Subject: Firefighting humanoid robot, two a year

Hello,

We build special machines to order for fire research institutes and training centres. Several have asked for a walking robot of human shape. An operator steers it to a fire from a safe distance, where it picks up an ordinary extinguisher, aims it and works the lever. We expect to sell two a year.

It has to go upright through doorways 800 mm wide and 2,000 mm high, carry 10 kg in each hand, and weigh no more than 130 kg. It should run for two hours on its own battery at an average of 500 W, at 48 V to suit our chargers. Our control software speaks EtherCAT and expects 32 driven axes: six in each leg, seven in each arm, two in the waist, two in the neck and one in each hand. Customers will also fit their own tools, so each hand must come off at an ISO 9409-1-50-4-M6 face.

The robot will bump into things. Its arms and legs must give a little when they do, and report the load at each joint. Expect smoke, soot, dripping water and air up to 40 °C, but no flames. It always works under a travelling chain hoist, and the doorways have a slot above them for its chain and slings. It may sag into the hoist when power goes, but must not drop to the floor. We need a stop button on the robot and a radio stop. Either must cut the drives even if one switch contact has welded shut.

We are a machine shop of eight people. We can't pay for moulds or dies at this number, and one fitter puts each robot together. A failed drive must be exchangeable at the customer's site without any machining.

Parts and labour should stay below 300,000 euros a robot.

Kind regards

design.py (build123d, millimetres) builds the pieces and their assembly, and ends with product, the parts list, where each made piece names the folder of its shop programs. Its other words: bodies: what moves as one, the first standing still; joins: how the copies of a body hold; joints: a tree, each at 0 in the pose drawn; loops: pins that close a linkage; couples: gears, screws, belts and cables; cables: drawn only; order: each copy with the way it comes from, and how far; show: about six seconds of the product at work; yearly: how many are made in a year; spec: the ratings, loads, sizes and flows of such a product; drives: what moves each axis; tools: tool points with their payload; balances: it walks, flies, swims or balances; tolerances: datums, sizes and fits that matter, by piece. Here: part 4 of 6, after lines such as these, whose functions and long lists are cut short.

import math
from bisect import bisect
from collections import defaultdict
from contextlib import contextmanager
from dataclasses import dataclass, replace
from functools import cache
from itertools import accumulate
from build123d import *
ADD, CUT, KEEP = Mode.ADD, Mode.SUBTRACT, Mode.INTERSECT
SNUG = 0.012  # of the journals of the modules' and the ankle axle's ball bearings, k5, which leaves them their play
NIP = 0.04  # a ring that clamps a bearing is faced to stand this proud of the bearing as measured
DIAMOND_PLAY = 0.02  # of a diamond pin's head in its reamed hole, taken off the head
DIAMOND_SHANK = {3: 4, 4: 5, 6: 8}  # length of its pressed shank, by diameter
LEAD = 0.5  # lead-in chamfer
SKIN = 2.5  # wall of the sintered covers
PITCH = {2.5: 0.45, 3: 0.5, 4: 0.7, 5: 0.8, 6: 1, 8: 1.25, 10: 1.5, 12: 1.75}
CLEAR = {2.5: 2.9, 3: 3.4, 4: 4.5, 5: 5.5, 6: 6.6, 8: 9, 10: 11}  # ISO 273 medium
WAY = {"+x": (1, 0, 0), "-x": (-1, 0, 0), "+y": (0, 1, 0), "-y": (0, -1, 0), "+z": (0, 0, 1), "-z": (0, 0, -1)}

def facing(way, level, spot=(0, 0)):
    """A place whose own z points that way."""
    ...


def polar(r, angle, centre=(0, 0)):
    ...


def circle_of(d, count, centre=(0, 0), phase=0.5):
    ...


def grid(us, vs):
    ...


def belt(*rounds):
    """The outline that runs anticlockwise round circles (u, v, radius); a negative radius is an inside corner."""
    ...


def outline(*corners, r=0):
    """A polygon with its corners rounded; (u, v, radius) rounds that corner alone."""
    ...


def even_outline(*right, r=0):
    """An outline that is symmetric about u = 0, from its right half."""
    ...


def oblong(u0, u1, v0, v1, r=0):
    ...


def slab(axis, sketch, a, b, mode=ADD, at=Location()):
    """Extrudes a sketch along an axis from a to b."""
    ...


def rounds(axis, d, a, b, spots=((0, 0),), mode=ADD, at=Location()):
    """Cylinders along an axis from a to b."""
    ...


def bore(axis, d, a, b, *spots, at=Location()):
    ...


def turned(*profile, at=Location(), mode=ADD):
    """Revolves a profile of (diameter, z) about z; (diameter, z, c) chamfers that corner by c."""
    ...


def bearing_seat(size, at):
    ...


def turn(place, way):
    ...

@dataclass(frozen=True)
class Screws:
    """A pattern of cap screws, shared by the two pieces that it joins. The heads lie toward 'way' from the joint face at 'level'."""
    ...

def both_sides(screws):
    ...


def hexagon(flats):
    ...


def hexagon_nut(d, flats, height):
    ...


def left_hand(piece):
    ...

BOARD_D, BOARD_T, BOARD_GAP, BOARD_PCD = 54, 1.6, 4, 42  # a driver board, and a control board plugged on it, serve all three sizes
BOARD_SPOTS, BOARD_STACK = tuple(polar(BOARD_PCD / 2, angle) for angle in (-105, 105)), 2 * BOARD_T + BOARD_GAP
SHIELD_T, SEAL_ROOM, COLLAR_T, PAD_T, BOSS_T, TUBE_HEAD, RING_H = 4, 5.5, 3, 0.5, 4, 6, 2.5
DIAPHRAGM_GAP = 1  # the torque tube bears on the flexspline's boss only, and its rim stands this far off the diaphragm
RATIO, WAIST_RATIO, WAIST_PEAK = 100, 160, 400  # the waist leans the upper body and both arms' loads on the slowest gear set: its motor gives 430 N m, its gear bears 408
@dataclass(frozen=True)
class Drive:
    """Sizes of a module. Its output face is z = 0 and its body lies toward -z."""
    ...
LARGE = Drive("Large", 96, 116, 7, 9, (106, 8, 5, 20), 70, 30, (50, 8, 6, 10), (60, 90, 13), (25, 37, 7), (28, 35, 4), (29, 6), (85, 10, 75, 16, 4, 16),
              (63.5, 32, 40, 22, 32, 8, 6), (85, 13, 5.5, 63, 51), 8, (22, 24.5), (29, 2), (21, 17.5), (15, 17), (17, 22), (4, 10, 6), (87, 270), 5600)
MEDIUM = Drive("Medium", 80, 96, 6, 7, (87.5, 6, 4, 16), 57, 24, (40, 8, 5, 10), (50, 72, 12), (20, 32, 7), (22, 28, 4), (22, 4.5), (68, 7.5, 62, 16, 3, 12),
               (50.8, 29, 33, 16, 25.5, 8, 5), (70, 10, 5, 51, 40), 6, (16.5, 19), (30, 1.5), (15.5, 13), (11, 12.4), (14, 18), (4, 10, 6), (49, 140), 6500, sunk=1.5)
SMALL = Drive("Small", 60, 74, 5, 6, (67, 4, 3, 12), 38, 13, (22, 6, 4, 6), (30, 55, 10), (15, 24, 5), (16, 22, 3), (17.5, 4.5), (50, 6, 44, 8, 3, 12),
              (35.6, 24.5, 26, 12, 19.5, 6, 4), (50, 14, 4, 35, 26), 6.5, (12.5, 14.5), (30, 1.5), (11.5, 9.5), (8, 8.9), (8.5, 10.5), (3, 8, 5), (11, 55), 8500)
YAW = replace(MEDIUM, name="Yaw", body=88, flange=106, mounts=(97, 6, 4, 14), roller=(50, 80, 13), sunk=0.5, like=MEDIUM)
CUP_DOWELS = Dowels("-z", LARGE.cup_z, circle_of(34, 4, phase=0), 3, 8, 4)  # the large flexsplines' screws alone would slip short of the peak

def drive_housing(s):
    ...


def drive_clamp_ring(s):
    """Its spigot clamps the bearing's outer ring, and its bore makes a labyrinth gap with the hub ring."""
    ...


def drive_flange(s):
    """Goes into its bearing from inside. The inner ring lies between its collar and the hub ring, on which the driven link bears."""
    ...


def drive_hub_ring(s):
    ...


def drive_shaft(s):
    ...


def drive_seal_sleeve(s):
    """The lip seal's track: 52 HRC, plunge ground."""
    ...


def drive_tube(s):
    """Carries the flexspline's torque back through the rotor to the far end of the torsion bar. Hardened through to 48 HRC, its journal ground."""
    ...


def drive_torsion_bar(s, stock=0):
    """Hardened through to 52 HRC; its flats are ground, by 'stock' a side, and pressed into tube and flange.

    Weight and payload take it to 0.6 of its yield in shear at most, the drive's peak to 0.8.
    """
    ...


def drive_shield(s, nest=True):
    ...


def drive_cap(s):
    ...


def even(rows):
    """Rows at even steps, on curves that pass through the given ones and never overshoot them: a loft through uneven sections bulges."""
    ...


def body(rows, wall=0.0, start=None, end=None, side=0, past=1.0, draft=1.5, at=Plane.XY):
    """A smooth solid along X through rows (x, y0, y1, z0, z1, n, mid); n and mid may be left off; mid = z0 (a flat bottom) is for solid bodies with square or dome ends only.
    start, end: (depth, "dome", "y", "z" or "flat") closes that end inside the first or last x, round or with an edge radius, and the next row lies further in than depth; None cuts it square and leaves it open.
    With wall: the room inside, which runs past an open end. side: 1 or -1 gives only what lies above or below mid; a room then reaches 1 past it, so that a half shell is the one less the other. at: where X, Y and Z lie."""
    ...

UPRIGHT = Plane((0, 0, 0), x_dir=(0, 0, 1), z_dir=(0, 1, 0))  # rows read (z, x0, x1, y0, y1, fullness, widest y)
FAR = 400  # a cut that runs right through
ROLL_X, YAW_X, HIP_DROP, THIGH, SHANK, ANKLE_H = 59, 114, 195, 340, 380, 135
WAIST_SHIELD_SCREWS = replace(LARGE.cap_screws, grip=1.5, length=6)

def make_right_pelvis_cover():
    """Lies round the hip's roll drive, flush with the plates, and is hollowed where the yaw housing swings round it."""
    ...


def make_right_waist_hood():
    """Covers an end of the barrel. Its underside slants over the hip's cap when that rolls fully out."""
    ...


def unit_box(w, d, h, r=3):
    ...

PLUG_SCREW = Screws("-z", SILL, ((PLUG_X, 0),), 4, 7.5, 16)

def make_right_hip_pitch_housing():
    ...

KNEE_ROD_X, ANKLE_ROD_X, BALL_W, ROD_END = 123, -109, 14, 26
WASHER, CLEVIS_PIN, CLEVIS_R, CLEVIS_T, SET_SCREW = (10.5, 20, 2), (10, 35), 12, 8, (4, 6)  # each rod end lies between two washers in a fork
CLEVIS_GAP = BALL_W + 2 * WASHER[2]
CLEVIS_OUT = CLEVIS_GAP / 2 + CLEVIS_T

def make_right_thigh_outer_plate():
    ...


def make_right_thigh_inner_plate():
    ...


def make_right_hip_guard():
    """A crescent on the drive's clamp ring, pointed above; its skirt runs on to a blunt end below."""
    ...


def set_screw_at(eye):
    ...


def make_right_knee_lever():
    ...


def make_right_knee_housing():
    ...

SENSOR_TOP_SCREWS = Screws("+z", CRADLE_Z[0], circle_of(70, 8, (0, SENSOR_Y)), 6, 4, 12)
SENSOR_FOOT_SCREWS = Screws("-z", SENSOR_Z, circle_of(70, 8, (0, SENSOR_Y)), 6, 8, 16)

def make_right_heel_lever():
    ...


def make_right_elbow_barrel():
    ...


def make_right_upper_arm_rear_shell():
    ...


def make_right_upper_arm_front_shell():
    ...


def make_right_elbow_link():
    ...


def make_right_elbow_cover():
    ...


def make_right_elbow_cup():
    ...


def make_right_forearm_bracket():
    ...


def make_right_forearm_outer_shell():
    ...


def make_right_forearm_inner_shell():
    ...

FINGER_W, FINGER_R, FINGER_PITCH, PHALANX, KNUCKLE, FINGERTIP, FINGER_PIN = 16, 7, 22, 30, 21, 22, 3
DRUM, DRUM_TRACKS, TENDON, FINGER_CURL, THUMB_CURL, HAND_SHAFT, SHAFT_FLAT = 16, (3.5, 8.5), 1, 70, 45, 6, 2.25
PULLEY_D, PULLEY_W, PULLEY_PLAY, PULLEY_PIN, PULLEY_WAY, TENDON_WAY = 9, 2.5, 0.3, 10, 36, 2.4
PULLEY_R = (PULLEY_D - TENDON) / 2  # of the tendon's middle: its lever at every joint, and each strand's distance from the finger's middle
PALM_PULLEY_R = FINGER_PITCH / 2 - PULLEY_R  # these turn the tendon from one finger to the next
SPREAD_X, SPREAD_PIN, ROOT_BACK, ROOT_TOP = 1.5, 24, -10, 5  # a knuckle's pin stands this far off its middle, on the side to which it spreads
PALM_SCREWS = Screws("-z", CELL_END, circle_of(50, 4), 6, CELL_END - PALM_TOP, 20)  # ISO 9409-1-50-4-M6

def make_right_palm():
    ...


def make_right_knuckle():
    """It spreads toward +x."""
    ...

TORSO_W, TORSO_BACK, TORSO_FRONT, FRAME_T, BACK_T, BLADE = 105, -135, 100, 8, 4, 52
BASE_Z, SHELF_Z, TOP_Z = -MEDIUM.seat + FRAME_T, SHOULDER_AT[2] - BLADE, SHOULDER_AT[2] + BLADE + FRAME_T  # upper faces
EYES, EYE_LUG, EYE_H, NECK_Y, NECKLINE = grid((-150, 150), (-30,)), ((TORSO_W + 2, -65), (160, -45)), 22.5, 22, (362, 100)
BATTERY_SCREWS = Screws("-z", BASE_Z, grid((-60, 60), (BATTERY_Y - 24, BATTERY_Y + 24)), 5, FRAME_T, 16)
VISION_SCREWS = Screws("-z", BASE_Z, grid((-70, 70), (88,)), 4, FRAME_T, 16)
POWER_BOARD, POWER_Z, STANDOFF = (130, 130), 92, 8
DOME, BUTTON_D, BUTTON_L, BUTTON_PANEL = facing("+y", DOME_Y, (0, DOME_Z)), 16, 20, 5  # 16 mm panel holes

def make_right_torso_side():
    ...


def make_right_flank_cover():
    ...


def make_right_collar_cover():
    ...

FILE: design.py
def make_tether_gland():
    with BuildPart() as gland:
        slab("z", hexagon(25), 0, 17)
        turned((0, -9), (20, -9, LEAD), (20, 0), (24, 0), (24, 27, 4), (0, 27))
        bore("z", 12, -FAR, FAR)
    return gland.part


def make_gland_nut():
    return hexagon_nut(20, 26, 6)


def make_eye_nut():
    return hexagon_nut(10, 16, 8.4)


def make_lifting_eye():
    with BuildPart() as eye:  # DIN 580 M10
        turned((0, -17), (10, -17), (10, 0), (25, 0), (25, 5), (17, 8), (0, 8))
        with Locations(facing("+y", 0, (0, EYE_H + 0.5))):
            Torus(17.5, 5)
    return eye.part


STRAP_T = 3
STRAP_EYE = [  # middle of the webbing, and its half width as a vector: from the stitched lap down through the ring, and up through the eye bolt
    ((132, -178, 328), (0, -8, -14)), ((152, -146, 306), (0, -9, -13)), ((158, -110, 274), (0, -7, -12)), ((163, -76, 258), (1, 0, -13)), ((178, -54, 280), (7, 14, -8)),
    ((182, -42, 325), (9, 18, 0)), ((180, -28, 367), (6, 13, 6)), ((163, -16, 383), (1, 3, 10)), ((*EYES[1], TOP_Z + EYE_H + 0.5), (0, 0, 11.8)), ((141, -50, 386), (0, 0, 15)),
    ((136, -78, 372), (-2, -7, 18)), ((138, -112, 346), (0, -5, 20)), ((142, -150, 342), (0, 0, 20)), ((139, -190, 338), (0, 0, 21)), ((108, -207, 344), (0, 0, 20)),
    ((60, -206, 346), (0, 0, 20)), ((3, -206, 346), (0, 0, 20))]
RING_AT, RING_D = Pos(162.7, -138, 248) * Rot(0, 0, -25) * Rot(0, -25, 0) * Rot(-23, 0, 0), 10
RING_BENDS = ((-28, 12, 12), (29, 15, 15), (41, 38, 15), (10, 48, 15))


def make_right_lifting_strap():
    steps = list(range(len(STRAP_EYE)))
    left, right = (Edge.make_spline([Vector(p) + Vector(wide) * side for p, wide in STRAP_EYE], parameters=steps).geom_adaptor() for side in (-1, 1))
    sections = []
    for k in range(3 * steps[-1] + 1):
        a, b = Vector(left.Value(k / 3)), Vector(right.Value(k / 3))
        thick = (Vector(left.DN(k / 3, 1)) + Vector(right.DN(k / 3, 1))).cross(b - a).normalized() * STRAP_T / 2
        sections.append(Face(Wire.make_polygon([a - thick, b - thick, b + thick, a + thick])))
    with BuildPart() as strap:
        loft(sections[:25])
        loft(sections[24:])
    return strap.part


def make_lifting_ring():
    with BuildPart() as ring:
        for out, mode in ((RING_D / 2, ADD), (-RING_D / 2, CUT)):
            slab("x", belt(*[(y, z, r + out) for y, z, r in RING_BENDS]), -RING_D / 2, RING_D / 2, mode)
        fillet(ring.faces().filter_by(Axis.X).edges(), 4.5)
        turned((0, -22), (15, -22, 1.5), (15, 6, 1.5), (0, 6), at=facing("+y", 0))  # screw sleeve of the gate
    return ring.part


# ---------------------------------------------------------------- neck and head; the head is drawn about its pitch axis, looking down by NOD
NOD, NECK_H, SERVO, SERVO_L, SERVO_HUB, SERVO_OUT, HEAD_X, HEAD_T = 14, 65, 54, 46, 34, 10, 40, 4
NECK_SERVO = facing("+z", TOP_Z - FRAME_T, (0, NECK_Y))
NOD_SERVO = facing("+x", HEAD_X - SERVO_OUT, (0, NECK_H))
SERVO_SCREWS, HORN_SCREWS = Screws("+z", 0, grid((-22, 22), (-22, 22)), 3, 4, 10), Screws("+z", SERVO_OUT, circle_of(24, 4), 3, 4, 10)
NOD_BEARING, NOD_IDLER, IDLER_HUB = SMALL.ball, facing("-x", SERVO_OUT - HEAD_X), 7
HEAD_ROWS = [(-58, -22, 22, 110, 150, 2), (-52, -42, 42, 80, 166, 2.1), (-38, -62, 62, 42, 181, 2.2), (-18, -79, 79, 10, 191, 2.2), (10, -93, 93, -12, 196, 2.3), (50, -99, 99, -24, 189, 2.4),
             (95, -93, 93, -25, 167, 2.4), (135, -76, 76, -15, 136, 2.2), (163, -54, 54, 1, 109, 2.1), (181, -32, 32, 19, 85, 2), (188, -15, 15, 36, 68, 2)]
EAR_AT, EAR_D, EAR_X = (62, 44), 90, 60
EAR_SCREWS = Screws("+x", HEAD_X + HEAD_T, grid((EAR_AT[0],), (EAR_AT[1] - 24, EAR_AT[1] + 24)), 4, 21, 25)
HEAD_UNIT_SCREWS = Screws("+x", HEAD_X, grid((82, 108), (2, 48)), 4, HEAD_T, 12)
CHEEK, CHIN_X, THROAT = ((80, 14), (104, 46), (146, -2), (149, -30), (140, -70), (100, -70), (92, -20)), 28, (-40, 40, 0, 104, 8)
BROW = ((102, 112), (116, 122), (150, 76), (170, 10), (158, 12), (122, 62))
VISOR, CROWN, CROWN_Z = ((40, -37), (58, -16), (58, 16), (42, 30)), ((30, -50), (21, 84)), 132
SIGHT, STEREO_BASE = Rot(-NOD, 0, 0) * Pos(0, 0, 43), 72  # scanner and cameras look out, down by NOD, through the visor's opening


def make_neck_servo_case():
    with BuildPart() as case:
        add(unit_box(SERVO, SERVO, SERVO_L, 5).moved(Pos(0, 0, -SERVO_L)))
        bore("z", SERVO_HUB + 0.1, -10, 0)
        SERVO_SCREWS.tap()
    return case.part


def make_neck_servo_output():
    with BuildPart() as horn:
        rounds("z", SERVO_HUB, -10, SERVO_OUT)
        HORN_SCREWS.tap()
    return horn.part


def make_neck_yoke():
    face, idler = HEAD_X - SERVO_OUT, IDLER_HUB - HEAD_X
    with BuildPart() as yoke:
        slab("z", oblong(idler, face + FRAME_T, -28, 28), 0, FRAME_T)
        slab("x", belt((-28, 0, 0), (28, 0, 0), (22, NECK_H + 22, 6), (-22, NECK_H + 22, 6)), face, face + FRAME_T)
        slab("x", belt((-28, FRAME_T, 0), (28, FRAME_T, 0), (0, NECK_H, 17)), idler, idler + 6)
        bore("x", SERVO_HUB + 2, 0, FAR, (0, NECK_H))
        bearing_seat(NOD_BEARING, facing("-x", idler, (0, NECK_H)))
        bore("x", NOD_BEARING[1] - 3, -FAR, 0, (0, NECK_H))
        bore("x", 22, -FAR, FAR, (0, 26))
        replace(SERVO_SCREWS, at=NOD_SERVO).clear(well=FRAME_T)
        replace(HORN_SCREWS, level=0).clear(well=FRAME_T)
    return yoke.part


def make_neck_idler_hub():
    """Carries the left head plate in the yoke's bearing, as the servo's output does the right one."""
    shoulder, journal = SERVO_OUT - IDLER_HUB, NOD_BEARING[0] + SNUG
    with BuildPart() as hub:
        turned((0, SERVO_OUT), (SERVO_HUB, SERVO_OUT, LEAD), (SERVO_HUB, shoulder + 1), (journal + 2.5, shoulder + 1), (journal + 2.5, shoulder), (journal, shoulder),
               (journal, shoulder - NOD_BEARING[2], 0.3), (0, shoulder - NOD_BEARING[2]))
        HORN_SCREWS.tap()
    return hub.part


def make_head_plate():
    def between_spokes(inner, outer, a, b):
        near, far = math.degrees(2 / inner), math.degrees(2 / outer)
        return outline(polar(inner, a + near), polar(outer, a + far), polar(outer, (a + b) / 2), polar(outer, b - far), polar(inner, b - near), r=2.5)

    with BuildPart() as plate:
        slab("x", belt((0, 0, 40), (106, 4, 14), (100, 62, 16), (10, 28, 46)), 0, HEAD_T)
        for angle in range(0, 360, 45):
            slab("x", between_spokes(19, 35, angle, angle + 45), 0, HEAD_T, CUT)
        for angle, outer in ((-10, 54), (24, 62), (52, 68), (80, 59), (108, 48)):
            slab("x", between_spokes(40, outer, angle, angle + 28), 0, HEAD_T, CUT)
        bore("x", 26, 0, HEAD_T, (92, 25))
        bore("x", CLEAR[3], 0, HEAD_T, *HORN_SCREWS.spots)
        bore("x", CLEAR[4], 0, HEAD_T, *HEAD_UNIT_SCREWS.spots)
        bore("x", EAR_SCREWS.d, 0, HEAD_T, *EAR_SCREWS.spots)
    return plate.part


def make_head_sensor_unit():
    with BuildPart() as unit:
        slab("x", outline((62, -10), (150, -38), (168, 8), (122, 26), (140, 76), (62, 104), r=4), -HEAD_X, HEAD_X)
        rounds("y", 20, 140, 178, grid((-STEREO_BASE / 2, STEREO_BASE / 2), (0,)), at=SIGHT)  # stereo pair
        rounds("y", 46, 140, 186, at=SIGHT)  # laser scanner
        for screws in both_sides(HEAD_UNIT_SCREWS):
            screws.tap()
    return unit.part


@cache
def head_form(wall=0):
    return body(HEAD_ROWS, wall, past=-SKIN, draft=0, at=UPRIGHT)


@cache
def head_skin():
    with BuildPart() as skin:
        add(head_form())
        add(head_form(SKIN), mode=CUT)
    return skin.part


def cheek_window():
    """Runs up to the ear's disc."""
    with BuildSketch(mode=Mode.PRIVATE) as window:
        add(outline(*CHEEK, r=4))
        with Locations(EAR_AT):
            Circle(EAR_D / 2 + 0.3, mode=CUT)
    return window.sketch


def make_head_shell():
    with BuildPart() as head:
        add(head_skin())
        for sign, screws in zip((1, -1), both_sides(EAR_SCREWS)):
            add(head_form(SKIN / 2) & Solid.make_cylinder(EAR_D / 2 + SKIN, EAR_X, Plane(facing(screws.way, sign * (EAR_X - SKIN), EAR_AT))))
            bore("x", EAR_D + 0.6, sign * EAR_X, sign * FAR, EAR_AT)
            screws.cut(11, 0, EAR_X - abs(screws.level), ADD)
            screws.clear()
            slab("x", cheek_window(), sign * CHIN_X, sign * FAR, CUT)
            slab("x", outline(*BROW, r=4), sign * 20, sign * FAR, CUT)
            for z in (124, 137):  # gills
                slab("x", belt((26, z + 14, 1.8), (72, z - 2, 1.8)), sign * 30, sign * FAR, CUT)
        slab("y", even_outline((56, -FAR), (56, 10), (55, 60), (52, 108), (42, CROWN_Z + 4), r=4), -FAR, 46, CUT)
        slab("y", oblong(-56, 56, -FAR, -20), 0, 70, CUT)
        slab("z", oblong(*THROAT), -FAR, -30, CUT)  # clears the neck when the head looks down
        slab("y", even_outline(*VISOR, r=10), 156, FAR, CUT)
        slab("x", outline((70, -50), (86, -50), (86, -14), (76, -14), r=2), -FAR, FAR, CUT)  # notch under each ear
        slab("z", even_outline(*CROWN, r=12), CROWN_Z, FAR, CUT)
    return head.part


def head_panel(axis, sketch, start):
    """A panel that lies flush in its window of the shell."""
    with BuildPart() as panel:
        add(head_skin())
        slab(axis, sketch, start, FAR, KEEP)
    return panel.part


def make_right_cheek_panel():
    with BuildPart() as panel:
        add(head_panel("x", cheek_window(), CHIN_X))
        slab("z", oblong(*THROAT), -FAR, -30, CUT)
        bore("x", 20, 0, FAR, (126, -16))  # microphone port
    return panel.part


def make_right_brow_louvre():
    with BuildPart() as panel:
        add(head_panel("x", outline(*BROW, r=4), 20))
        for top, low in (((116, 98), (152, 36)), ((122, 103), (150, 58))):
            slab("x", belt((*top, 1.6), (*low, 1.6)), 0, FAR, CUT)
    return panel.part


def make_visor():
    with BuildPart() as visor:
        add(head_panel("y", even_outline(*VISOR, r=10), 156))
        slab("y", even_outline((30, -31), (52, -14), (52, 15), (36, 25), r=8), 0, FAR, CUT)
    return visor.part


def make_crown_panel():
    return head_panel("z", even_outline(*CROWN, r=12), CROWN_Z)


def make_ear_insert():
    seat_z, face = EAR_SCREWS.level + EAR_SCREWS.grip - EAR_X, Pos(0, 0, 21) * Rot(0, -20, 0)
    with BuildPart() as ear:
        rounds("z", EAR_D, 0, 50)
        turned((0, 5), (52, 3), (56, -4), (62, -4), (80, 1), (2 * EAR_D, -5), (2 * EAR_D, 60), (0, 60), at=face, mode=CUT)
        rounds("z", 9, -5, 2.5, circle_of(54, 4), at=face)
        slab("z", oblong(-13, 13, -13, 13, 3), 1.5, 6, CUT, face)
        rounds("z", 14, 1.5, 4, at=face)
        bore("z", 34, 0, 12)
        bore("z", 22, 0, 20, (30, 0))
        Screws("+z", 0, grid((0,), (-24, 24)), EAR_SCREWS.d, seat_z, 0).clear(well=50)
    return ear.part


# ---------------------------------------------------------------- the three module sizes, and the left-hand pieces
def make_large_housing():
    return drive_housing(LARGE)


def make_large_rotor_shaft():
    return drive_shaft(LARGE)


def make_large_seal_sleeve():
    return drive_seal_sleeve(LARGE)


def make_large_rear_shield():
    return drive_shield(LARGE)


def make_large_torque_tube():
    return drive_tube(LARGE)


def make_large_torsion_bar():
    return drive_torsion_bar(LARGE)


def make_large_output_flange():
    return drive_flange(LARGE)


def make_large_hub_ring():
    return drive_hub_ring(LARGE)


def make_large_cap():
    return drive_cap(LARGE)


def make_large_clamp_ring():
    return drive_clamp_ring(LARGE)


def make_medium_housing():
    return drive_housing(MEDIUM)


def make_medium_rotor_shaft():
    return drive_shaft(MEDIUM)


def make_medium_seal_sleeve():
    return drive_seal_sleeve(MEDIUM)


def make_medium_rear_shield():
    return drive_shield(MEDIUM)


def make_medium_torque_tube():
    return drive_tube(MEDIUM)


def make_medium_torsion_bar():
    return drive_torsion_bar(MEDIUM)


def make_medium_output_flange():
    return drive_flange(MEDIUM)


def make_medium_hub_ring():
    return drive_hub_ring(MEDIUM)


def make_medium_cap():
    return drive_cap(MEDIUM)


def make_medium_clamp_ring():
    return drive_clamp_ring(MEDIUM)


def make_yaw_housing():
    return drive_housing(YAW)


def make_yaw_hub_ring():
    return drive_hub_ring(YAW)


def make_yaw_clamp_ring():
    return drive_clamp_ring(YAW)


def make_left_hip_pitch_housing():
    return left_hand(make_right_hip_pitch_housing())


def make_left_thigh_outer_plate():
    return left_hand(make_right_thigh_outer_plate())


def make_left_knee_housing():
    return left_hand(make_right_knee_housing())


def make_left_thigh_inner_plate():
    return left_hand(make_right_thigh_inner_plate())


def make_left_knee_lever():
    return left_hand(make_right_knee_lever())


def make_left_heel_lever():
    return left_hand(make_right_heel_lever())


def make_left_pelvis_cover():
    return left_hand(make_right_pelvis_cover())


def make_left_torso_side():
    return left_hand(make_right_torso_side())


def make_left_flank_cover():
    return left_hand(make_right_flank_cover())


def make_left_cheek_panel():
    return left_hand(make_right_cheek_panel())


def make_left_brow_louvre():
    return left_hand(make_right_brow_louvre())


def make_left_collar_cover():
    return left_hand(make_right_collar_cover())

def make_left_upper_arm_rear_shell():
    return left_hand(make_right_upper_arm_rear_shell())


def make_left_upper_arm_front_shell():
    return left_hand(make_right_upper_arm_front_shell())


def make_left_elbow_link():
    return left_hand(make_right_elbow_link())


def make_left_elbow_cup():
    return left_hand(make_right_elbow_cup())


def make_left_forearm_bracket():
    return left_hand(make_right_forearm_bracket())


def make_small_housing():
    return drive_housing(SMALL)


def make_small_rotor_shaft():
    return drive_shaft(SMALL)


def make_small_seal_sleeve():
    return drive_seal_sleeve(SMALL)


def make_small_rear_shield():
    return drive_shield(SMALL)


def make_small_torque_tube():
    return drive_tube(SMALL)


def make_small_torsion_bar():
    return drive_torsion_bar(SMALL)


def make_small_output_flange():
    return drive_flange(SMALL)


def make_small_hub_ring():
    return drive_hub_ring(SMALL)


def make_small_cap():
    return drive_cap(SMALL)


def make_small_clamp_ring():
    return drive_clamp_ring(SMALL)


def make_left_forearm_outer_shell():
    return left_hand(make_right_forearm_outer_shell())


def make_left_forearm_inner_shell():
    return left_hand(make_right_forearm_inner_shell())


def make_left_knuckle():
    return left_hand(make_right_knuckle())


def make_left_waist_hood():
    return left_hand(make_right_waist_hood())


def make_left_elbow_barrel():
    return left_hand(make_right_elbow_barrel())


def make_left_elbow_cover():
    return left_hand(make_right_elbow_cover())


def make_left_hip_guard():
    return left_hand(make_right_hip_guard())


def make_left_palm():
    return left_hand(make_right_palm())


# ---------------------------------------------------------------- the parts list as it is put together
PIECES, PLACES, BODIES, ANGLES, MODULES = {}, defaultdict(list), defaultdict(list, pelvis=[]), {}, {}
JOINTS, JOINS, COUPLES, LOOPS, DRIVES, CABLES, TOOLS = [], [], [], [], [], [], []
STEPS = [[]]
ARM_CABLE, LEG_CABLE = 5, 7  # motor cores of 1.5 and 4 mm2 in PTFE, a logic pair and two data pairs


def made(name, material, finish, **more):
    PIECES[name] = {"folder": name.lower().replace(" ", "_"), "material": material, "finish": finish, **more}


def bought(name, unit, material, finish, grams, **more):
    PIECES[name] = {"bought": unit, "material": material, "finish": finish, "grams": grams, **more}


def bought_bearing(name, unit, grams):
    bought(f"{name} inner", unit, "bearing steel", "bright steel", 0.35 * grams)
    bought(f"{name} outer", unit, "bearing steel", "bright steel", 0.65 * grams)


def bought_dowel(name, d, length):
    bought(name, f"hardened dowel pin {d:g} m6 x {length:g}, steel, ISO 8734", "hardened steel, 60 HRC", "ground steel", round(0.00617 * d * d * length, 2))


def bought_diamond_pin(name, d, length):
    shank, head = DIAMOND_SHANK[d], length - DIAMOND_SHANK[d]
    bought(name, f"hardened diamond locating pin, shank {d:g} m6 x {shank:g}, head {d - DIAMOND_PLAY:g} x {head:g}, steel", "hardened steel, 60 HRC", "ground steel",
           round(0.00617 * d * d * (shank + 0.6 * head), 2))


def threads(*patterns):
    return [{"male": False, "d": s.d, "pitch": PITCH[s.d], "from": list(a.position), "to": list(b.position)}
            for s in patterns for a, b in zip(s.places(0), s.places(s.grip - s.length - 3 * PITCH[s.d]))]


class Link:
    """A body and its frame. On the left side every place is mirrored."""

    def __init__(self, name, frame, left=False):
        self.name, self.frame, self.left = name, frame, left

    def flip(self, v):
        v = Vector(v)
        return Vector(-v.X, v.Y, v.Z) if self.left else v

    def spot(self, p):
        return list((self.frame * Pos(self.flip(p))).position)

    def way(self, way, at=Location()):
        return list(turn(self.frame, self.flip(turn(at, WAY[way] if isinstance(way, str) else way))))

    def place(self, at, even="y"):
        """'even' names the axis across which the piece is symmetric, so that one piece serves both sides."""
        plane, sign = Plane(at), -1 if self.left else 1
        x_dir, z_dir = self.flip(plane.x_dir) * (sign if even == "x" else 1), self.flip(plane.z_dir) * (sign if even == "z" else 1)
        return self.frame * Plane(self.flip(plane.origin), x_dir=x_dir, z_dir=z_dir).location

    def side(self, left):
        return Link(self.name, self.frame, left)

    def copy(self, piece, at=Location(), even="y"):
        if piece not in PIECES:
            piece, even = f"{'Left' if self.left else 'Right'} {piece.lower()}", "x"
        PLACES[piece].append(self.place(at, even))
        BODIES[self.name].append(f"{piece}-{len(PLACES[piece])}")
        return BODIES[self.name][-1]

    def step(self, copies, way, travel, at=Location()):
        STEPS[-1].append({"put": copies, "from": self.way(way, at), "travel": travel} if STEPS[-1] else {"put": copies})

    def sideways(self, run, side):
        """The last step has no straight way in: it is brought from that side, and goes the last 'run' along its own axis."""
        last = STEPS[-1].pop()
        STEPS[-1].append({"put": last["put"], "path": [[run * c for c in last["from"]], [250 * c for c in self.way(side)]]})

    def put(self, piece, way="+z", travel=60, at=Location(), even="y", **joins):
        """Fits one copy, which comes from that way of its own."""
        copy = self.copy(piece, at, even)
        self.step([copy], way, travel, at)
        JOINS.extend([copy, other, kind] for kind, other in joins.items())
        return copy

    def screw(self, *patterns, at=Location(), out=None):
        for s in patterns:
            name = f"Screw M{s.d:g}x{s.length:g}"
            PIECES[name] = {"bought": f"ISO4762 M{s.d:g}x{s.length:g}"}
            self.step([self.copy(name, at * p) for p in s.places(s.grip)], "+z", s.length + 2, at * s.places(0)[0])
            if out:
                self.sideways(*out)

    def pin(self, into, *patterns, at=Location(), piece=None):
        for s in patterns:
            name = piece or f"Dowel {s.d:g}x{s.length:g}"
            if not piece:
                bought_dowel(name, s.d, s.length)
            fitted = [(name, p) for p in s.places(-s.sunk)]
            if s.diamond:
                diamond = f"Diamond pin {s.d:g}x{s.length:g}"
                bought_diamond_pin(diamond, s.d, s.length)
                fitted[0] = diamond, s.diamond_place()
            pins = [self.copy(kind, at * p) for kind, p in fitted]
            self.step(pins, "+z", s.length, at * s.places(0)[0])
            JOINS.extend([pin, into, "press"] for pin in pins)

    def hinge(self, name, moves, at, axis, angle=0, limits=None):
        """A joint at that place, drawn at 'angle'; gives the link that it moves."""
        frame = self.place(at * Location((0, 0, 0), WAY[axis], angle), "x")
        JOINTS.append({"name": name, "type": "hinge", "on": self.name, "moves": moves, "at": list(frame.position),
                       "axis": [-c if self.left else c for c in self.way(axis, at)]})
        ANGLES[name] = angle
        if limits:
            JOINTS[-1]["range"] = [limit - angle for limit in limits]
        return Link(moves, frame, self.left)

    @contextmanager
    def group(self, name, way, travel, at=Location()):
        STEPS.append([])
        yield
        steps = STEPS.pop()
        first = not STEPS[-1]
        STEPS[-1] += [{"group": name, "steps": steps}, {"put": ["@" + name], **({} if first else {"from": self.way(way, at), "travel": travel})}]


@dataclass
class Module:
    """A fitted module, and the spots by which cables reach its board."""
    size: Drive
    link: Link
    at: Location

    def spots(self, *points):
        return on(self.link, *points, at=self.at)

    def end(self, y):
        s = self.size
        return self.spots((0, y, s.board_z - BOARD_T), (0, y, -s.length - 1))

    def side(self, y, out=3, d=ARM_CABLE):
        s = self.size
        return self.spots(*[(x, y, s.board_z - BOARD_T - d / 2) for x in (12, s.body / 2 - 4, s.body / 2 + out)])


def on(link, *points, at=Location()):
    return [(link, (at * Pos(*p)).position) for p in points]


def fit_bearing(name, inside, outside, at, way="+z", travel=40, shaft=None, housing=None):
    rings = Link(inside.name, at).copy(f"{name} inner"), Link(outside.name, at).copy(f"{name} outer")
    Link(inside.name, at).step(list(rings), way, travel)
    JOINS.extend([ring, other, "press"] for ring, other in zip(rings, (shaft, housing)) if other)
    return rings


def fit_boards(link, driver, at):
    link.put(driver, "+z", 20, at)
    link.step([link.copy("Board spacer", at * Pos(*spot, BOARD_T)) for spot in BOARD_SPOTS], "+z", 20, at)
    link.put("Control board", "+z", 20, at * Pos(0, 0, BOARD_T + BOARD_GAP))


def fit_drive(s, joint, fixed, moving, at, speed, peak=None, turns=None, clock=0, slot=0, gear=None, ratio=RATIO, boards=True):
    """Builds a module on the bench, screws it into the link 'fixed', and lists it as the drive of 'joint'.

    'turns' names the crank's hinge where the module works through a rod, and 'clock' the angle of that crank on the flange;
    'slot' turns the case by whole screw pitches; 'gear' names a gear set of another ratio; without 'boards' it ends in a flat shield and a sensor.
    """
    frame, z = fixed.place(at), lambda level: Pos(0, 0, level)
    hinge = next(j for j in JOINTS if j["name"] == (turns or joint))
    sense = round(Vector(hinge["axis"]).dot(turn(frame, WAY["+z"]))) * (1 if hinge["on"] == fixed.name else -1)
    case, out = Link(fixed.name, fixed.place(at * Rot(0, 0, slot))), Link(moving.name, frame * Rot(0, 0, sense * ANGLES[hinge["name"]] + (-clock if fixed.left else clock)))
    rotor = case.hinge(f"{joint} rotor", f"{joint} rotor", Location(), "+z")
    size = s.core.name
    with case.group(f"{joint} module", "+z", s.length):
        housing = case.put(f"{s.name} housing")
        case.pin(housing, s.mount_dowel())
        case.put(f"{size} lip seal", "-z", 50, z(s.gear_z - 1 - s.seal[2]), press=housing)
        front, _ = fit_bearing(f"{size} ball bearing", rotor, case, frame * z(s.front_z), "-z", 50, housing=housing)
        stator = case.put(f"{size} stator", "-z", 50, z(s.stack_z), glue=housing)
        shaft = rotor.put(f"{size} rotor shaft", "-z", 70, press=front)
        magnets = rotor.put(f"{size} rotor", "-z", 50, z(s.stack_z - 2), glue=shaft)
        _, rear = fit_bearing(f"{size} ball bearing", rotor, case, frame * z(s.rear_z), "-z", shaft=shaft)
        shield = case.put(f"{size if boards else gear} rear shield", "-z", 30, press=rear)
        rotor.put(f"{size if boards else gear} rotor encoder ring", "-z", 20, z(s.rear_z - 4), glue=shaft)
        rotor.put(f"{size} seal sleeve", "+z", 70, z(s.gear_z - SEAL_ROOM), glue=shaft)
        wave = rotor.put(f"{gear or size} wave generator", "+z", 70, z(s.gear_z), glue=shaft)
        with case.group(f"{joint} output", "+z", 120):  # by hand and in full view: first the cup springs over the cam, then the circular spline finds its teeth
            tube = out.put(f"{size} torque tube")
            bar = out.put(f"{size} torsion bar", "+z", 120, press=tube)
            _, race = fit_bearing(f"{size} ball bearing", out, out, frame * z(s.collar_z), shaft=tube)
            if s is LARGE:
                out.pin(tube, CUP_DOWELS, piece="Spring dowel")
            cup = out.put(f"{gear or size} flexspline", "-z", 100)
            out.screw(s.cup_screws)
            out.put(f"{size} V-ring", "-z", 70, z(s.gear_z + s.spline[1]), press=tube)
        case.put(f"{gear or size} circular spline", "+z", 70)
        case.screw(s.gear_screws)
        out.put(f"{size} gear encoder ring", "+z", 50, z(s.cup_z + DIAPHRAGM_GAP), glue=tube)
        case.put(f"{size} encoder reader", "+z", 40, glue=housing)
        with case.group(f"{joint} flange", "+z", 40):  # pressed on with the tail of tube and bar standing on an anvil, so that no force passes through the gear
            flange = out.put(f"{size} output flange", press=bar)
            fit_bearing(f"{s.name} output bearing", out, case, frame * z(s.roller_z), shaft=flange)
            out.put(f"{s.name} hub ring", "+z", 20, z(-s.head - s.sunk - NIP), glue=flange)
            out.put(f"{size} link encoder ring", "-z", 20, z(s.collar_z), glue=flange)
            out.pin(flange, s.output_dowels())
        JOINS.append([race, flange, "press"])
        if boards:
            case.put("Thermal pad", "-z", 20, z(s.board_z), glue=shield)
            fit_boards(case, "Driver board", facing("-z", s.board_z))
            case.screw(s.board_screws)
            case.put(f"{size} cap", "-z", 30)
            case.screw(s.cap_screws)
        else:
            case.screw(WAIST_SHIELD_SCREWS)
            case.put("Rotor sensor", "+z", 20, facing("-z", s.end_z - SHIELD_T), glue=shield)
    case.put(f"{s.name} clamp ring", "+z", 20)
    case.screw(s.mount())
    # flexspline and output count as one body, though the torsion bar between them twists 3 to 7 degrees at the peak
    COUPLES.append({"follows": f"{joint} rotor", "drive": turns or joint, "ratio": -ratio * sense, "between": [wave, cup], "unit": True})
    DRIVES.append({"joint": joint, "by": [stator, magnets], "rated": s.rating[0], "peak": peak or s.rating[1] * ratio / RATIO, "speed": speed, "brake": False})
    MODULES[joint] = Module(s.core, fixed, at * Rot(0, 0, slot))


ALLOY, NYLON = "aluminium 7075-T6", "PA12"
SILVER, SLATE, GREY, DARK, BLACK, BLUE = "#a9a9a8 paint", "#5d5a66 paint", "#5e5c62 paint", "#262528 paint", "#151516 paint", "#6fb2e6 paint"
for size, gear, gear_g, motor, motor_g, ball, ball_g, roller_g, rings_g in (
        (LARGE, 25, 420, "85 x 13, bore 51, 1.4 N m, 3.9 N m peak, wound for 900 W", 450, 6805, 22, 300, (7, 19, 8)),
        (MEDIUM, 20, 270, "70 x 10, bore 40, 0.75 N m, 2.1 N m peak, wound for 500 W", 260, 6804, 18, 160, (11, 14, 6.5)),
        (SMALL, 14, 90, "50 x 14, bore 26, 0.42 N m, 1.2 N m peak, wound for 380 W at 8500 rpm on 48 V", 170, 6802, 7, 110, (14, 6, 4.5))):
    for piece in ("housing", "clamp ring", "output flange", "hub ring", "rotor shaft", "rear shield"):
        made(f"{size.name} {piece}", ALLOY, SLATE.replace("paint", "anodised") if piece in ("housing", "clamp ring") else "aluminium")
    for piece in ("torque tube", "torsion bar", "seal sleeve"):
        made(f"{size.name} {piece}", "alloy steel 42CrMo4", "bright steel")
    made(f"{size.name} cap", NYLON, "black plastic")
    for piece, share in (("circular spline", 0.4), ("flexspline", 0.2), ("wave generator", 0.4)):
        for name, ratio in ((size.name, RATIO), *[("Waist", WAIST_RATIO)] * (size is LARGE)):
            bought(f"{name} {piece}", f"strain wave reducer, high-torque cup component set {gear}, {ratio} to 1, rim, boss and cam finished to order", "alloy steel", "grey steel", share * gear_g)
    bought(f"{size.name} stator", f"frameless torque motor {motor}", "laminated steel, copper", "copper", 0.73 * motor_g)
    bought(f"{size.name} rotor", f"frameless torque motor {motor}", "steel ring with neodymium magnets", "nickel", 0.27 * motor_g)
    bought_bearing(f"{size.name} ball bearing", f"BEARING {ball}", ball_g)
    bought_bearing(f"{size.name} output bearing", "sealed {} bearing {} x {} x {}".format("four-point ball" if size is MEDIUM else "crossed roller", *size.roller), roller_g)
    bought(f"{size.name} lip seal", "shaft seal, type G, FKM, {} x {} x {}".format(*size.seal), "rubber FKM", "black rubber", 2)
    bought(f"{size.name} V-ring", f"V-ring seal, type A, FKM, for shaft {size.tube[0]}", "rubber FKM", "black rubber", 1)
    bought(f"{size.name} rotor encoder ring", f"two-pole ring magnet with a lip for an angle sensor, N45SH, bore {size.ball[0]}, outside {size.magnet[0]}", "neodymium", "nickel", rings_g[0])
    bought(f"{size.name} gear encoder ring", f"magnetic encoder ring on an aluminium hub, bore {size.cup[2] + 4}, absolute 19 bit", "aluminium", "aluminium", rings_g[1])
    bought(f"{size.name} link encoder ring", f"magnetic encoder ring, bore {size.collar}, absolute 19 bit", "steel", "blackened steel", rings_g[2])
    bought(f"{size.name} encoder reader", f"twin encoder read head for rings {size.collar + 4}, absolute 19 bit, SPI, 3.3 V", "FR4", "green plastic", 3)

for piece in ("housing", "clamp ring", "hub ring"):
    made(f"Yaw {piece}", ALLOY, SLATE.replace("paint", "anodised"))
made("Waist rear shield", ALLOY, "aluminium")
bought("Waist rotor encoder ring", f"two-pole ring magnet for an angle sensor, bore {LARGE.ball[0]}", "neodymium", "nickel", 5)
bought("Rotor sensor", "magnetic angle sensor in a cap 40 x 7, 14 bit, UART 2 Mbit/s at 3.3 V levels, supply 12 V", "PBT", "black plastic", 6)
bought("Spring dowel", "slotted spring dowel pin 3 x 8, heavy duty, ISO 8752", "spring steel", "blackened steel", 0.3, flexible=True)
bought_bearing("Yaw output bearing", "sealed crossed roller bearing {} x {} x {}, 20.9 kN".format(*YAW.roller), 270)
for name in ("Driver board", "Hand driver board", "Control board"):
    made(name, "FR4", "green plastic")
bought("Board spacer", f"round spacer M2.5 x {BOARD_GAP}, bore 2.7, outside 5, brass", "brass", "nickel", 0.45)
bought("Thermal pad", "insulating thermal pad 0.5, die-cut, adhesive on one side", "silicone", "grey rubber", 1)

for finish, names in {
        SILVER: ("Pelvis rear plate", "Pelvis front plate", "Pelvis keel", "Hip bracket", "Hip front link", "Thigh web", "Thigh sleeve", "Knee crank", "Ankle crank",
                 "Knee rod", "Ankle rod", "Shin neck", "Fork block", "Fork plate", "Right heel lever", "Heel bracket", "Toe bracket", "Foot cradle", "Foot plate", "Ankle nose",
                 "Hand adapter", "Motor strap", "Neck yoke",
                 "Right thigh outer plate", "Right thigh inner plate"),
        SLATE: ("Hip saddle", "Hip yaw housing", "Right hip pitch housing", "Ankle housing", "Waist column", "Shoulder link", "Right torso side"),
        DARK: ("Waist barrel", "Waist cheek", "Waist idler cheek", "Hip end cap", "Right knee housing", "Right knee lever", "Torso base", "Torso shelf", "Torso top", "Shoulder plate", "Forearm link", "Right elbow link",
               "Upper arm bracket", "Upper arm sleeve", "Right forearm bracket", "Forearm sleeve", "Wrist bracket")}.items():
    for name in names:
        made(name, ALLOY, finish.replace("paint", "anodised"))
for finish, names in {
        GREY: ("Shoulder barrel", "Small barrel", "Right upper arm rear shell", "Right upper arm front shell", "Right elbow barrel", "Right elbow cover", "Right forearm outer shell", "Right forearm inner shell", "Forearm cuff",
               "Wrist outer shell", "Wrist inner shell"),
        DARK: ("Shoulder dome", "Right elbow cup", "Knee cap", "Back housing", "Chest cover", "Right cheek panel", "Ear insert", "Crown panel"),
        BLACK: ("Right waist hood", "Pelvis box", "Pelvis box lid", "Hip cap", "Knee drive cowl", "Right flank cover", "Right collar cover", "Chest dome", "Contactor cover", "Back truss", "Right brow louvre", "Visor"),
        "black plastic": ("Right palm", "Hand board case", "Hand board lid", "Right knuckle", "Phalanx", "Fingertip"),
        SILVER: ("Right pelvis cover", "Stop bracket"), "#d9b31c paint": ("Stop pod",),
        BLUE: ("Right hip guard", "Knee guard", "Roll pad", "Yaw collar"), "#1f9a3c paint": ("Knee saddle",), "#b9bbc0 paint": ("Head shell",)}.items():
    for name in names:
        made(name, NYLON, finish)
PIECES["Head shell"]["inside"] = BLACK
made("Shin tube", "aluminium 6061-T6", "#6a6272 anodised")
made("Back plate", "aluminium 6061-T6", DARK.replace("paint", "anodised"))
made("Neck idler hub", ALLOY, "aluminium")
made("Head plate", "aluminium 6061-T6", "aluminium")
made("Wrist plate", "aluminium 6061-T6", "aluminium")
made("Thigh panel", "aluminium 5052-H32", "white paint")
made("Ankle axle", "alloy steel 42CrMo4", "bright steel")
made("Tendon spool", "alloy steel 42CrMo4", "bright steel")
made("Sole", "rubber NBR", "black rubber")
made("Power board", "FR4", "green plastic")
bought("Right lifting strap", "polyester webbing sling, 42 wide, 1 t", "fabric", "#c8352c plastic", 90)
for name in [name for name in PIECES if name.startswith("Right")]:
    left = name.replace("Right", "Left")
    PIECES[left] = {**PIECES[name], **({"folder": left.lower().replace(" ", "_")} if "folder" in PIECES[name] else {})}
bought_bearing("Roll bearing", "BEARING 6805", 22)
bought_bearing("Toe bearing", "BEARING 6205", 128)
bought_bearing("Ankle bearing", "BEARING 6004", 69)
bought_bearing("Fork bearing", "thin section bearing 100 x 116 x 8, four-point, 9.4 kN", 130)
bought_bearing("Knee bearing", "thin section bearing 130 x 146 x 8, four-point, 12 kN", 170)
ROD_END_UNIT, NECK_UNIT = "high-strength spherical eye, M10 male, bore 10, PTFE lined, 22 kN", "geared servo actuator 54 mm, 24 V 60 W, 15 N m peak, with encoder, driver and two RS-485 sockets"
HAND_UNIT = "planetary gear motor 22 mm, brushless, 48 V 30 W, 128 to 1, 3.5 N m peak, flatted 6 mm shaft, with encoder"
bought("Rod end body", ROD_END_UNIT, "zinc steel", "zinc steel", 37, threads=[{"male": True, "d": 10, "pitch": 1.5, "from": [0, 0, -48], "to": [0, 0, -19]}])
bought("Rod end ball", ROD_END_UNIT, "bearing steel", "chrome", 17)
bought("Neck servo case", NECK_UNIT, "aluminium", BLACK, 290, threads=threads(SERVO_SCREWS))
bought("Neck servo output", NECK_UNIT, "aluminium", "aluminium", 50, threads=threads(HORN_SCREWS))
bought("Hand motor case", HAND_UNIT, "steel", "bright steel", 130)
bought("Hand motor shaft", HAND_UNIT, "steel", "bright steel", 2)
bought("Fan", "axial fan 60 x 60 x 25, 12 V 2 W, with finger guard", "PBT", "black plastic", 60)
bought("Box fan", "slim computer cooler, 50 square, 12 V 1 W", "PBT", "black plastic", 20)
bought("Leg connector", "circular connector pair, shell 30, 48 V 60 A with data contacts", "aluminium", "nickel", 80, threads=threads(replace(PLUG_SCREW, level=0, spots=((0, 0),))))
bought("Foot force sensor", "six-axis force sensor 90 x 30, 3 kN, 300 N m, 12 V 1 W", "aluminium", "aluminium", 380, threads=threads(SENSOR_TOP_SCREWS, SENSOR_FOOT_SCREWS))
bought("Wrist force sensor", "six-axis force sensor 64 x 32, 600 N, 12 V 1 W", "aluminium", "aluminium", 190, threads=threads(PALM_SCREWS))
bought("Head sensor unit", "stereo camera with laser scanner, microphones and inertial unit, 24 V 20 W", "aluminium", BLACK, 2600, threads=threads(*both_sides(HEAD_UNIT_SCREWS)))
bought("Battery", "lithium-ion battery 48 V 21 Ah, 1 kWh, 100 A, with protection, fuse and thermistor", "lithium cells", BLACK, 7000, threads=threads(BATTERY_SCREWS))
bought("Vision computer", "embedded computer 24 V 65 W, with its own cooling", "aluminium", DARK, 1000, threads=threads(VISION_SCREWS))
bought("Motion computer", "real-time computer with five EtherCAT master ports and an RS-485 port, 12 V 25 W", "aluminium", DARK, 300)
bought("Inertial unit", "inertial measurement unit 5 V 0.2 W", "aluminium", "red paint", 15)
bought("Radio", "wireless router with two-channel radio stop receiver, 12 V 8 W", "aluminium", BLACK, 260)
bought("Contactor", "sealed DC contactor 100 A with mirror contact, coil 24 V 3 W", "PBT", "black plastic", 150)
bought("Dump resistor", "wirewound resistor 4.7 ohm in aluminium case, size HS50", "aluminium", "aluminium", 32)
bought("Thermostat", "bimetal disc thermostat, 70 C, opens when hot, 10 A", "phenolic", "black plastic", 6)
bought("Grommet", "rubber grommet for an 8 mm hole, 8 x 5, 1.5 mm panel", "rubber", "black rubber", 0.5, flexible=True)
for name, action in (("Main switch", "latching, 10 A 60 V DC"), ("Start button", "momentary, changeover, 3 A")):
    bought(name, f"panel push button {BUTTON_D} mm, {action}, sealed", "stainless steel", "bright steel", 14, threads=[{"male": True, "d": BUTTON_D, "pitch": 1, "from": [0, 0, 0], "to": [0, 0, -12]}])
bought("Button nut", "fixing nut of a push button, M16 x 1", "brass", "nickel", 3, threads=[{"male": False, "d": BUTTON_D, "pitch": 1, "from": [0, 0, 0], "to": [0, 0, 3]}])
bought("Stop button", f"emergency stop button {BUTTON_D} mm, mushroom 26, two break contacts, 24 V", "PA6", "red plastic", 20,
       threads=[{"male": True, "d": BUTTON_D, "pitch": 1, "from": [0, 0, 0], "to": [0, 0, -12]}])
bought("Lifting eye", "eye bolt DIN 580 M10", "steel", "zinc steel", 105, threads=[{"male": True, "d": 10, "pitch": 1.5, "from": [0, 0, 0], "to": [0, 0, -17]}])
bought("Lifting ring", "wide D screw-gate karabiner 106 x 73 x 10", "steel", "zinc steel", 170)
bought("Standoff", "hexagon standoff M3 x 8, male and female", "brass", "nickel", 2,
       threads=[{"male": True, "d": 3, "pitch": 0.5, "from": [0, 0, 0], "to": [0, 0, -BACK_T]}, {"male": False, "d": 3, "pitch": 0.5, "from": [0, 0, STANDOFF], "to": [0, 0, 2]}])
PIECES.update({"Tapping screw": {"bought": "TAPPING 2.9x9.5"}, "Small tapping screw": {"bought": "TAPPING 2.2x6.5"}, "Long tapping screw": {"bought": "TAPPING 2.2x13"},
               "Set screw": {"bought": "ISO4026 M4x6"}, "Rod washer": {"bought": "ISO7089 M10"}, "Rod lock nut": {"bought": "ISO4035 M10"}, "Eye nut": {"bought": "ISO4032 M10"}})
for name, length in (("Finger pin", FINGER_W), ("Spread pin", SPREAD_PIN), ("Pulley pin", PULLEY_PIN)):
    bought(name, f"pin for plastics {FINGER_PIN} x {length}, both ends knurled", "steel", "bright steel", round(length / 18, 1))
for name, r, grams in (("Pulley", PULLEY_R, 0.4), ("Palm pulley", PALM_PULLEY_R, 1.1)):
    bought(name, f"cord pulley {2 * r + TENDON:g} x {PULLEY_W}, bore {FINGER_PIN}, PTFE lined", "aluminium", "black anodised", grams)
bought_dowel("Clevis pin", *CLEVIS_PIN)
bought("Tether gland", "cable gland M20 x 1.5, cable 7 to 13 mm, nylon", "PA6", "black plastic", 13, threads=[{"male": True, "d": 20, "pitch": 1.5, "from": [0, 0, 0], "to": [0, 0, -9]}])
bought("Gland nut", "gland locknut M20 x 1.5, nylon", "PA6", "black plastic", 2, threads=[{"male": False, "d": 20, "pitch": 1.5, "from": [0, 0, 0], "to": [0, 0, 6]}])

CROUCH, SPLAY, TWIST = 23, 2, 8
ARM_POSE = {"left": (-34, 1, -8, 100, -20, 43, 165), "right": (-17, 13, -32, 52, -8, 80, 90)}
GRIP = {"left": 0.6, "right": 0.1}
HIP_Z = ANKLE_H + (HIP_DROP + (THIGH + SHANK) * math.cos(math.radians(CROUCH))) * math.cos(math.radians(SPLAY)) - YAW_X * math.sin(math.radians(SPLAY))
LINKS = {}
RED, BLACK_LEAD = "red rubber", "black rubber"


def tapping(link, screws, piece="Tapping screw"):
    link.step([link.copy(piece, place) for place in screws.places(screws.grip)], "+z", screws.length + 2.5, screws.places(0)[0])


def fit_clevis(link, eye, fork):
    for z in (BALL_W / 2, -CLEVIS_GAP / 2):
        link.put("Rod washer", "+x", 30, eye * Pos(0, 0, z))
    link.put("Clevis pin", "+z", 40, eye * Pos(0, 0, CLEVIS_OUT - CLEVIS_PIN[1]), press=fork)
    link.put("Set screw", "+z", 10, set_screw_at(eye))


def fit_linkage(name, pieces, crank, hub, eye, lever, lever_at, lever_eye, length, angle):
    """Crank, push rod and lever, pinned together on the bench; 'angle' turns the rod from hanging straight down in the crank's frame."""
    eye, lever_eye, opening = hub * eye, lever_at * lever_eye, turn(lever_eye, WAY["-x"])
    rod = crank.hinge(name, name, Pos(eye.position) * Rot(angle, 0, 0), "+x")  # both ends are ball joints that work in one plane
    far = Pos(0, 0, -length) * Rot(180, 0, 0)
    with crank.group(f"{name} linkage", "+z", 10, hub):
        fork = crank.put(pieces[0], at=hub)
        with crank.group(name, "+x", 60, hub):
            rod.put(pieces[1])
            for end, at, arm, centre in (("upper", Location(), crank, eye), ("lower", far, lever, lever_eye)):
                with rod.group(f"{name} {end} end", "+z", 30, at):
                    rod.step([rod.copy("Rod end body", at), arm.copy("Rod end ball", Pos(centre.position))], "+z", 30)
                    rod.put("Rod lock nut", "-z", 30, at * Pos(0, 0, -ROD_END) * Rot(0, 0, 90))
        fit_clevis(crank, eye, fork)
        fit_clevis(lever, lever_eye, lever.put(pieces[2], opening, 40, lever_at))
    crank.screw(LARGE.output(hub), out=(45, "+y"))
    LOOPS.append({"between": [name, lever.name], "at": lever.spot(lever_eye.position), "axis": lever.way("+x")})
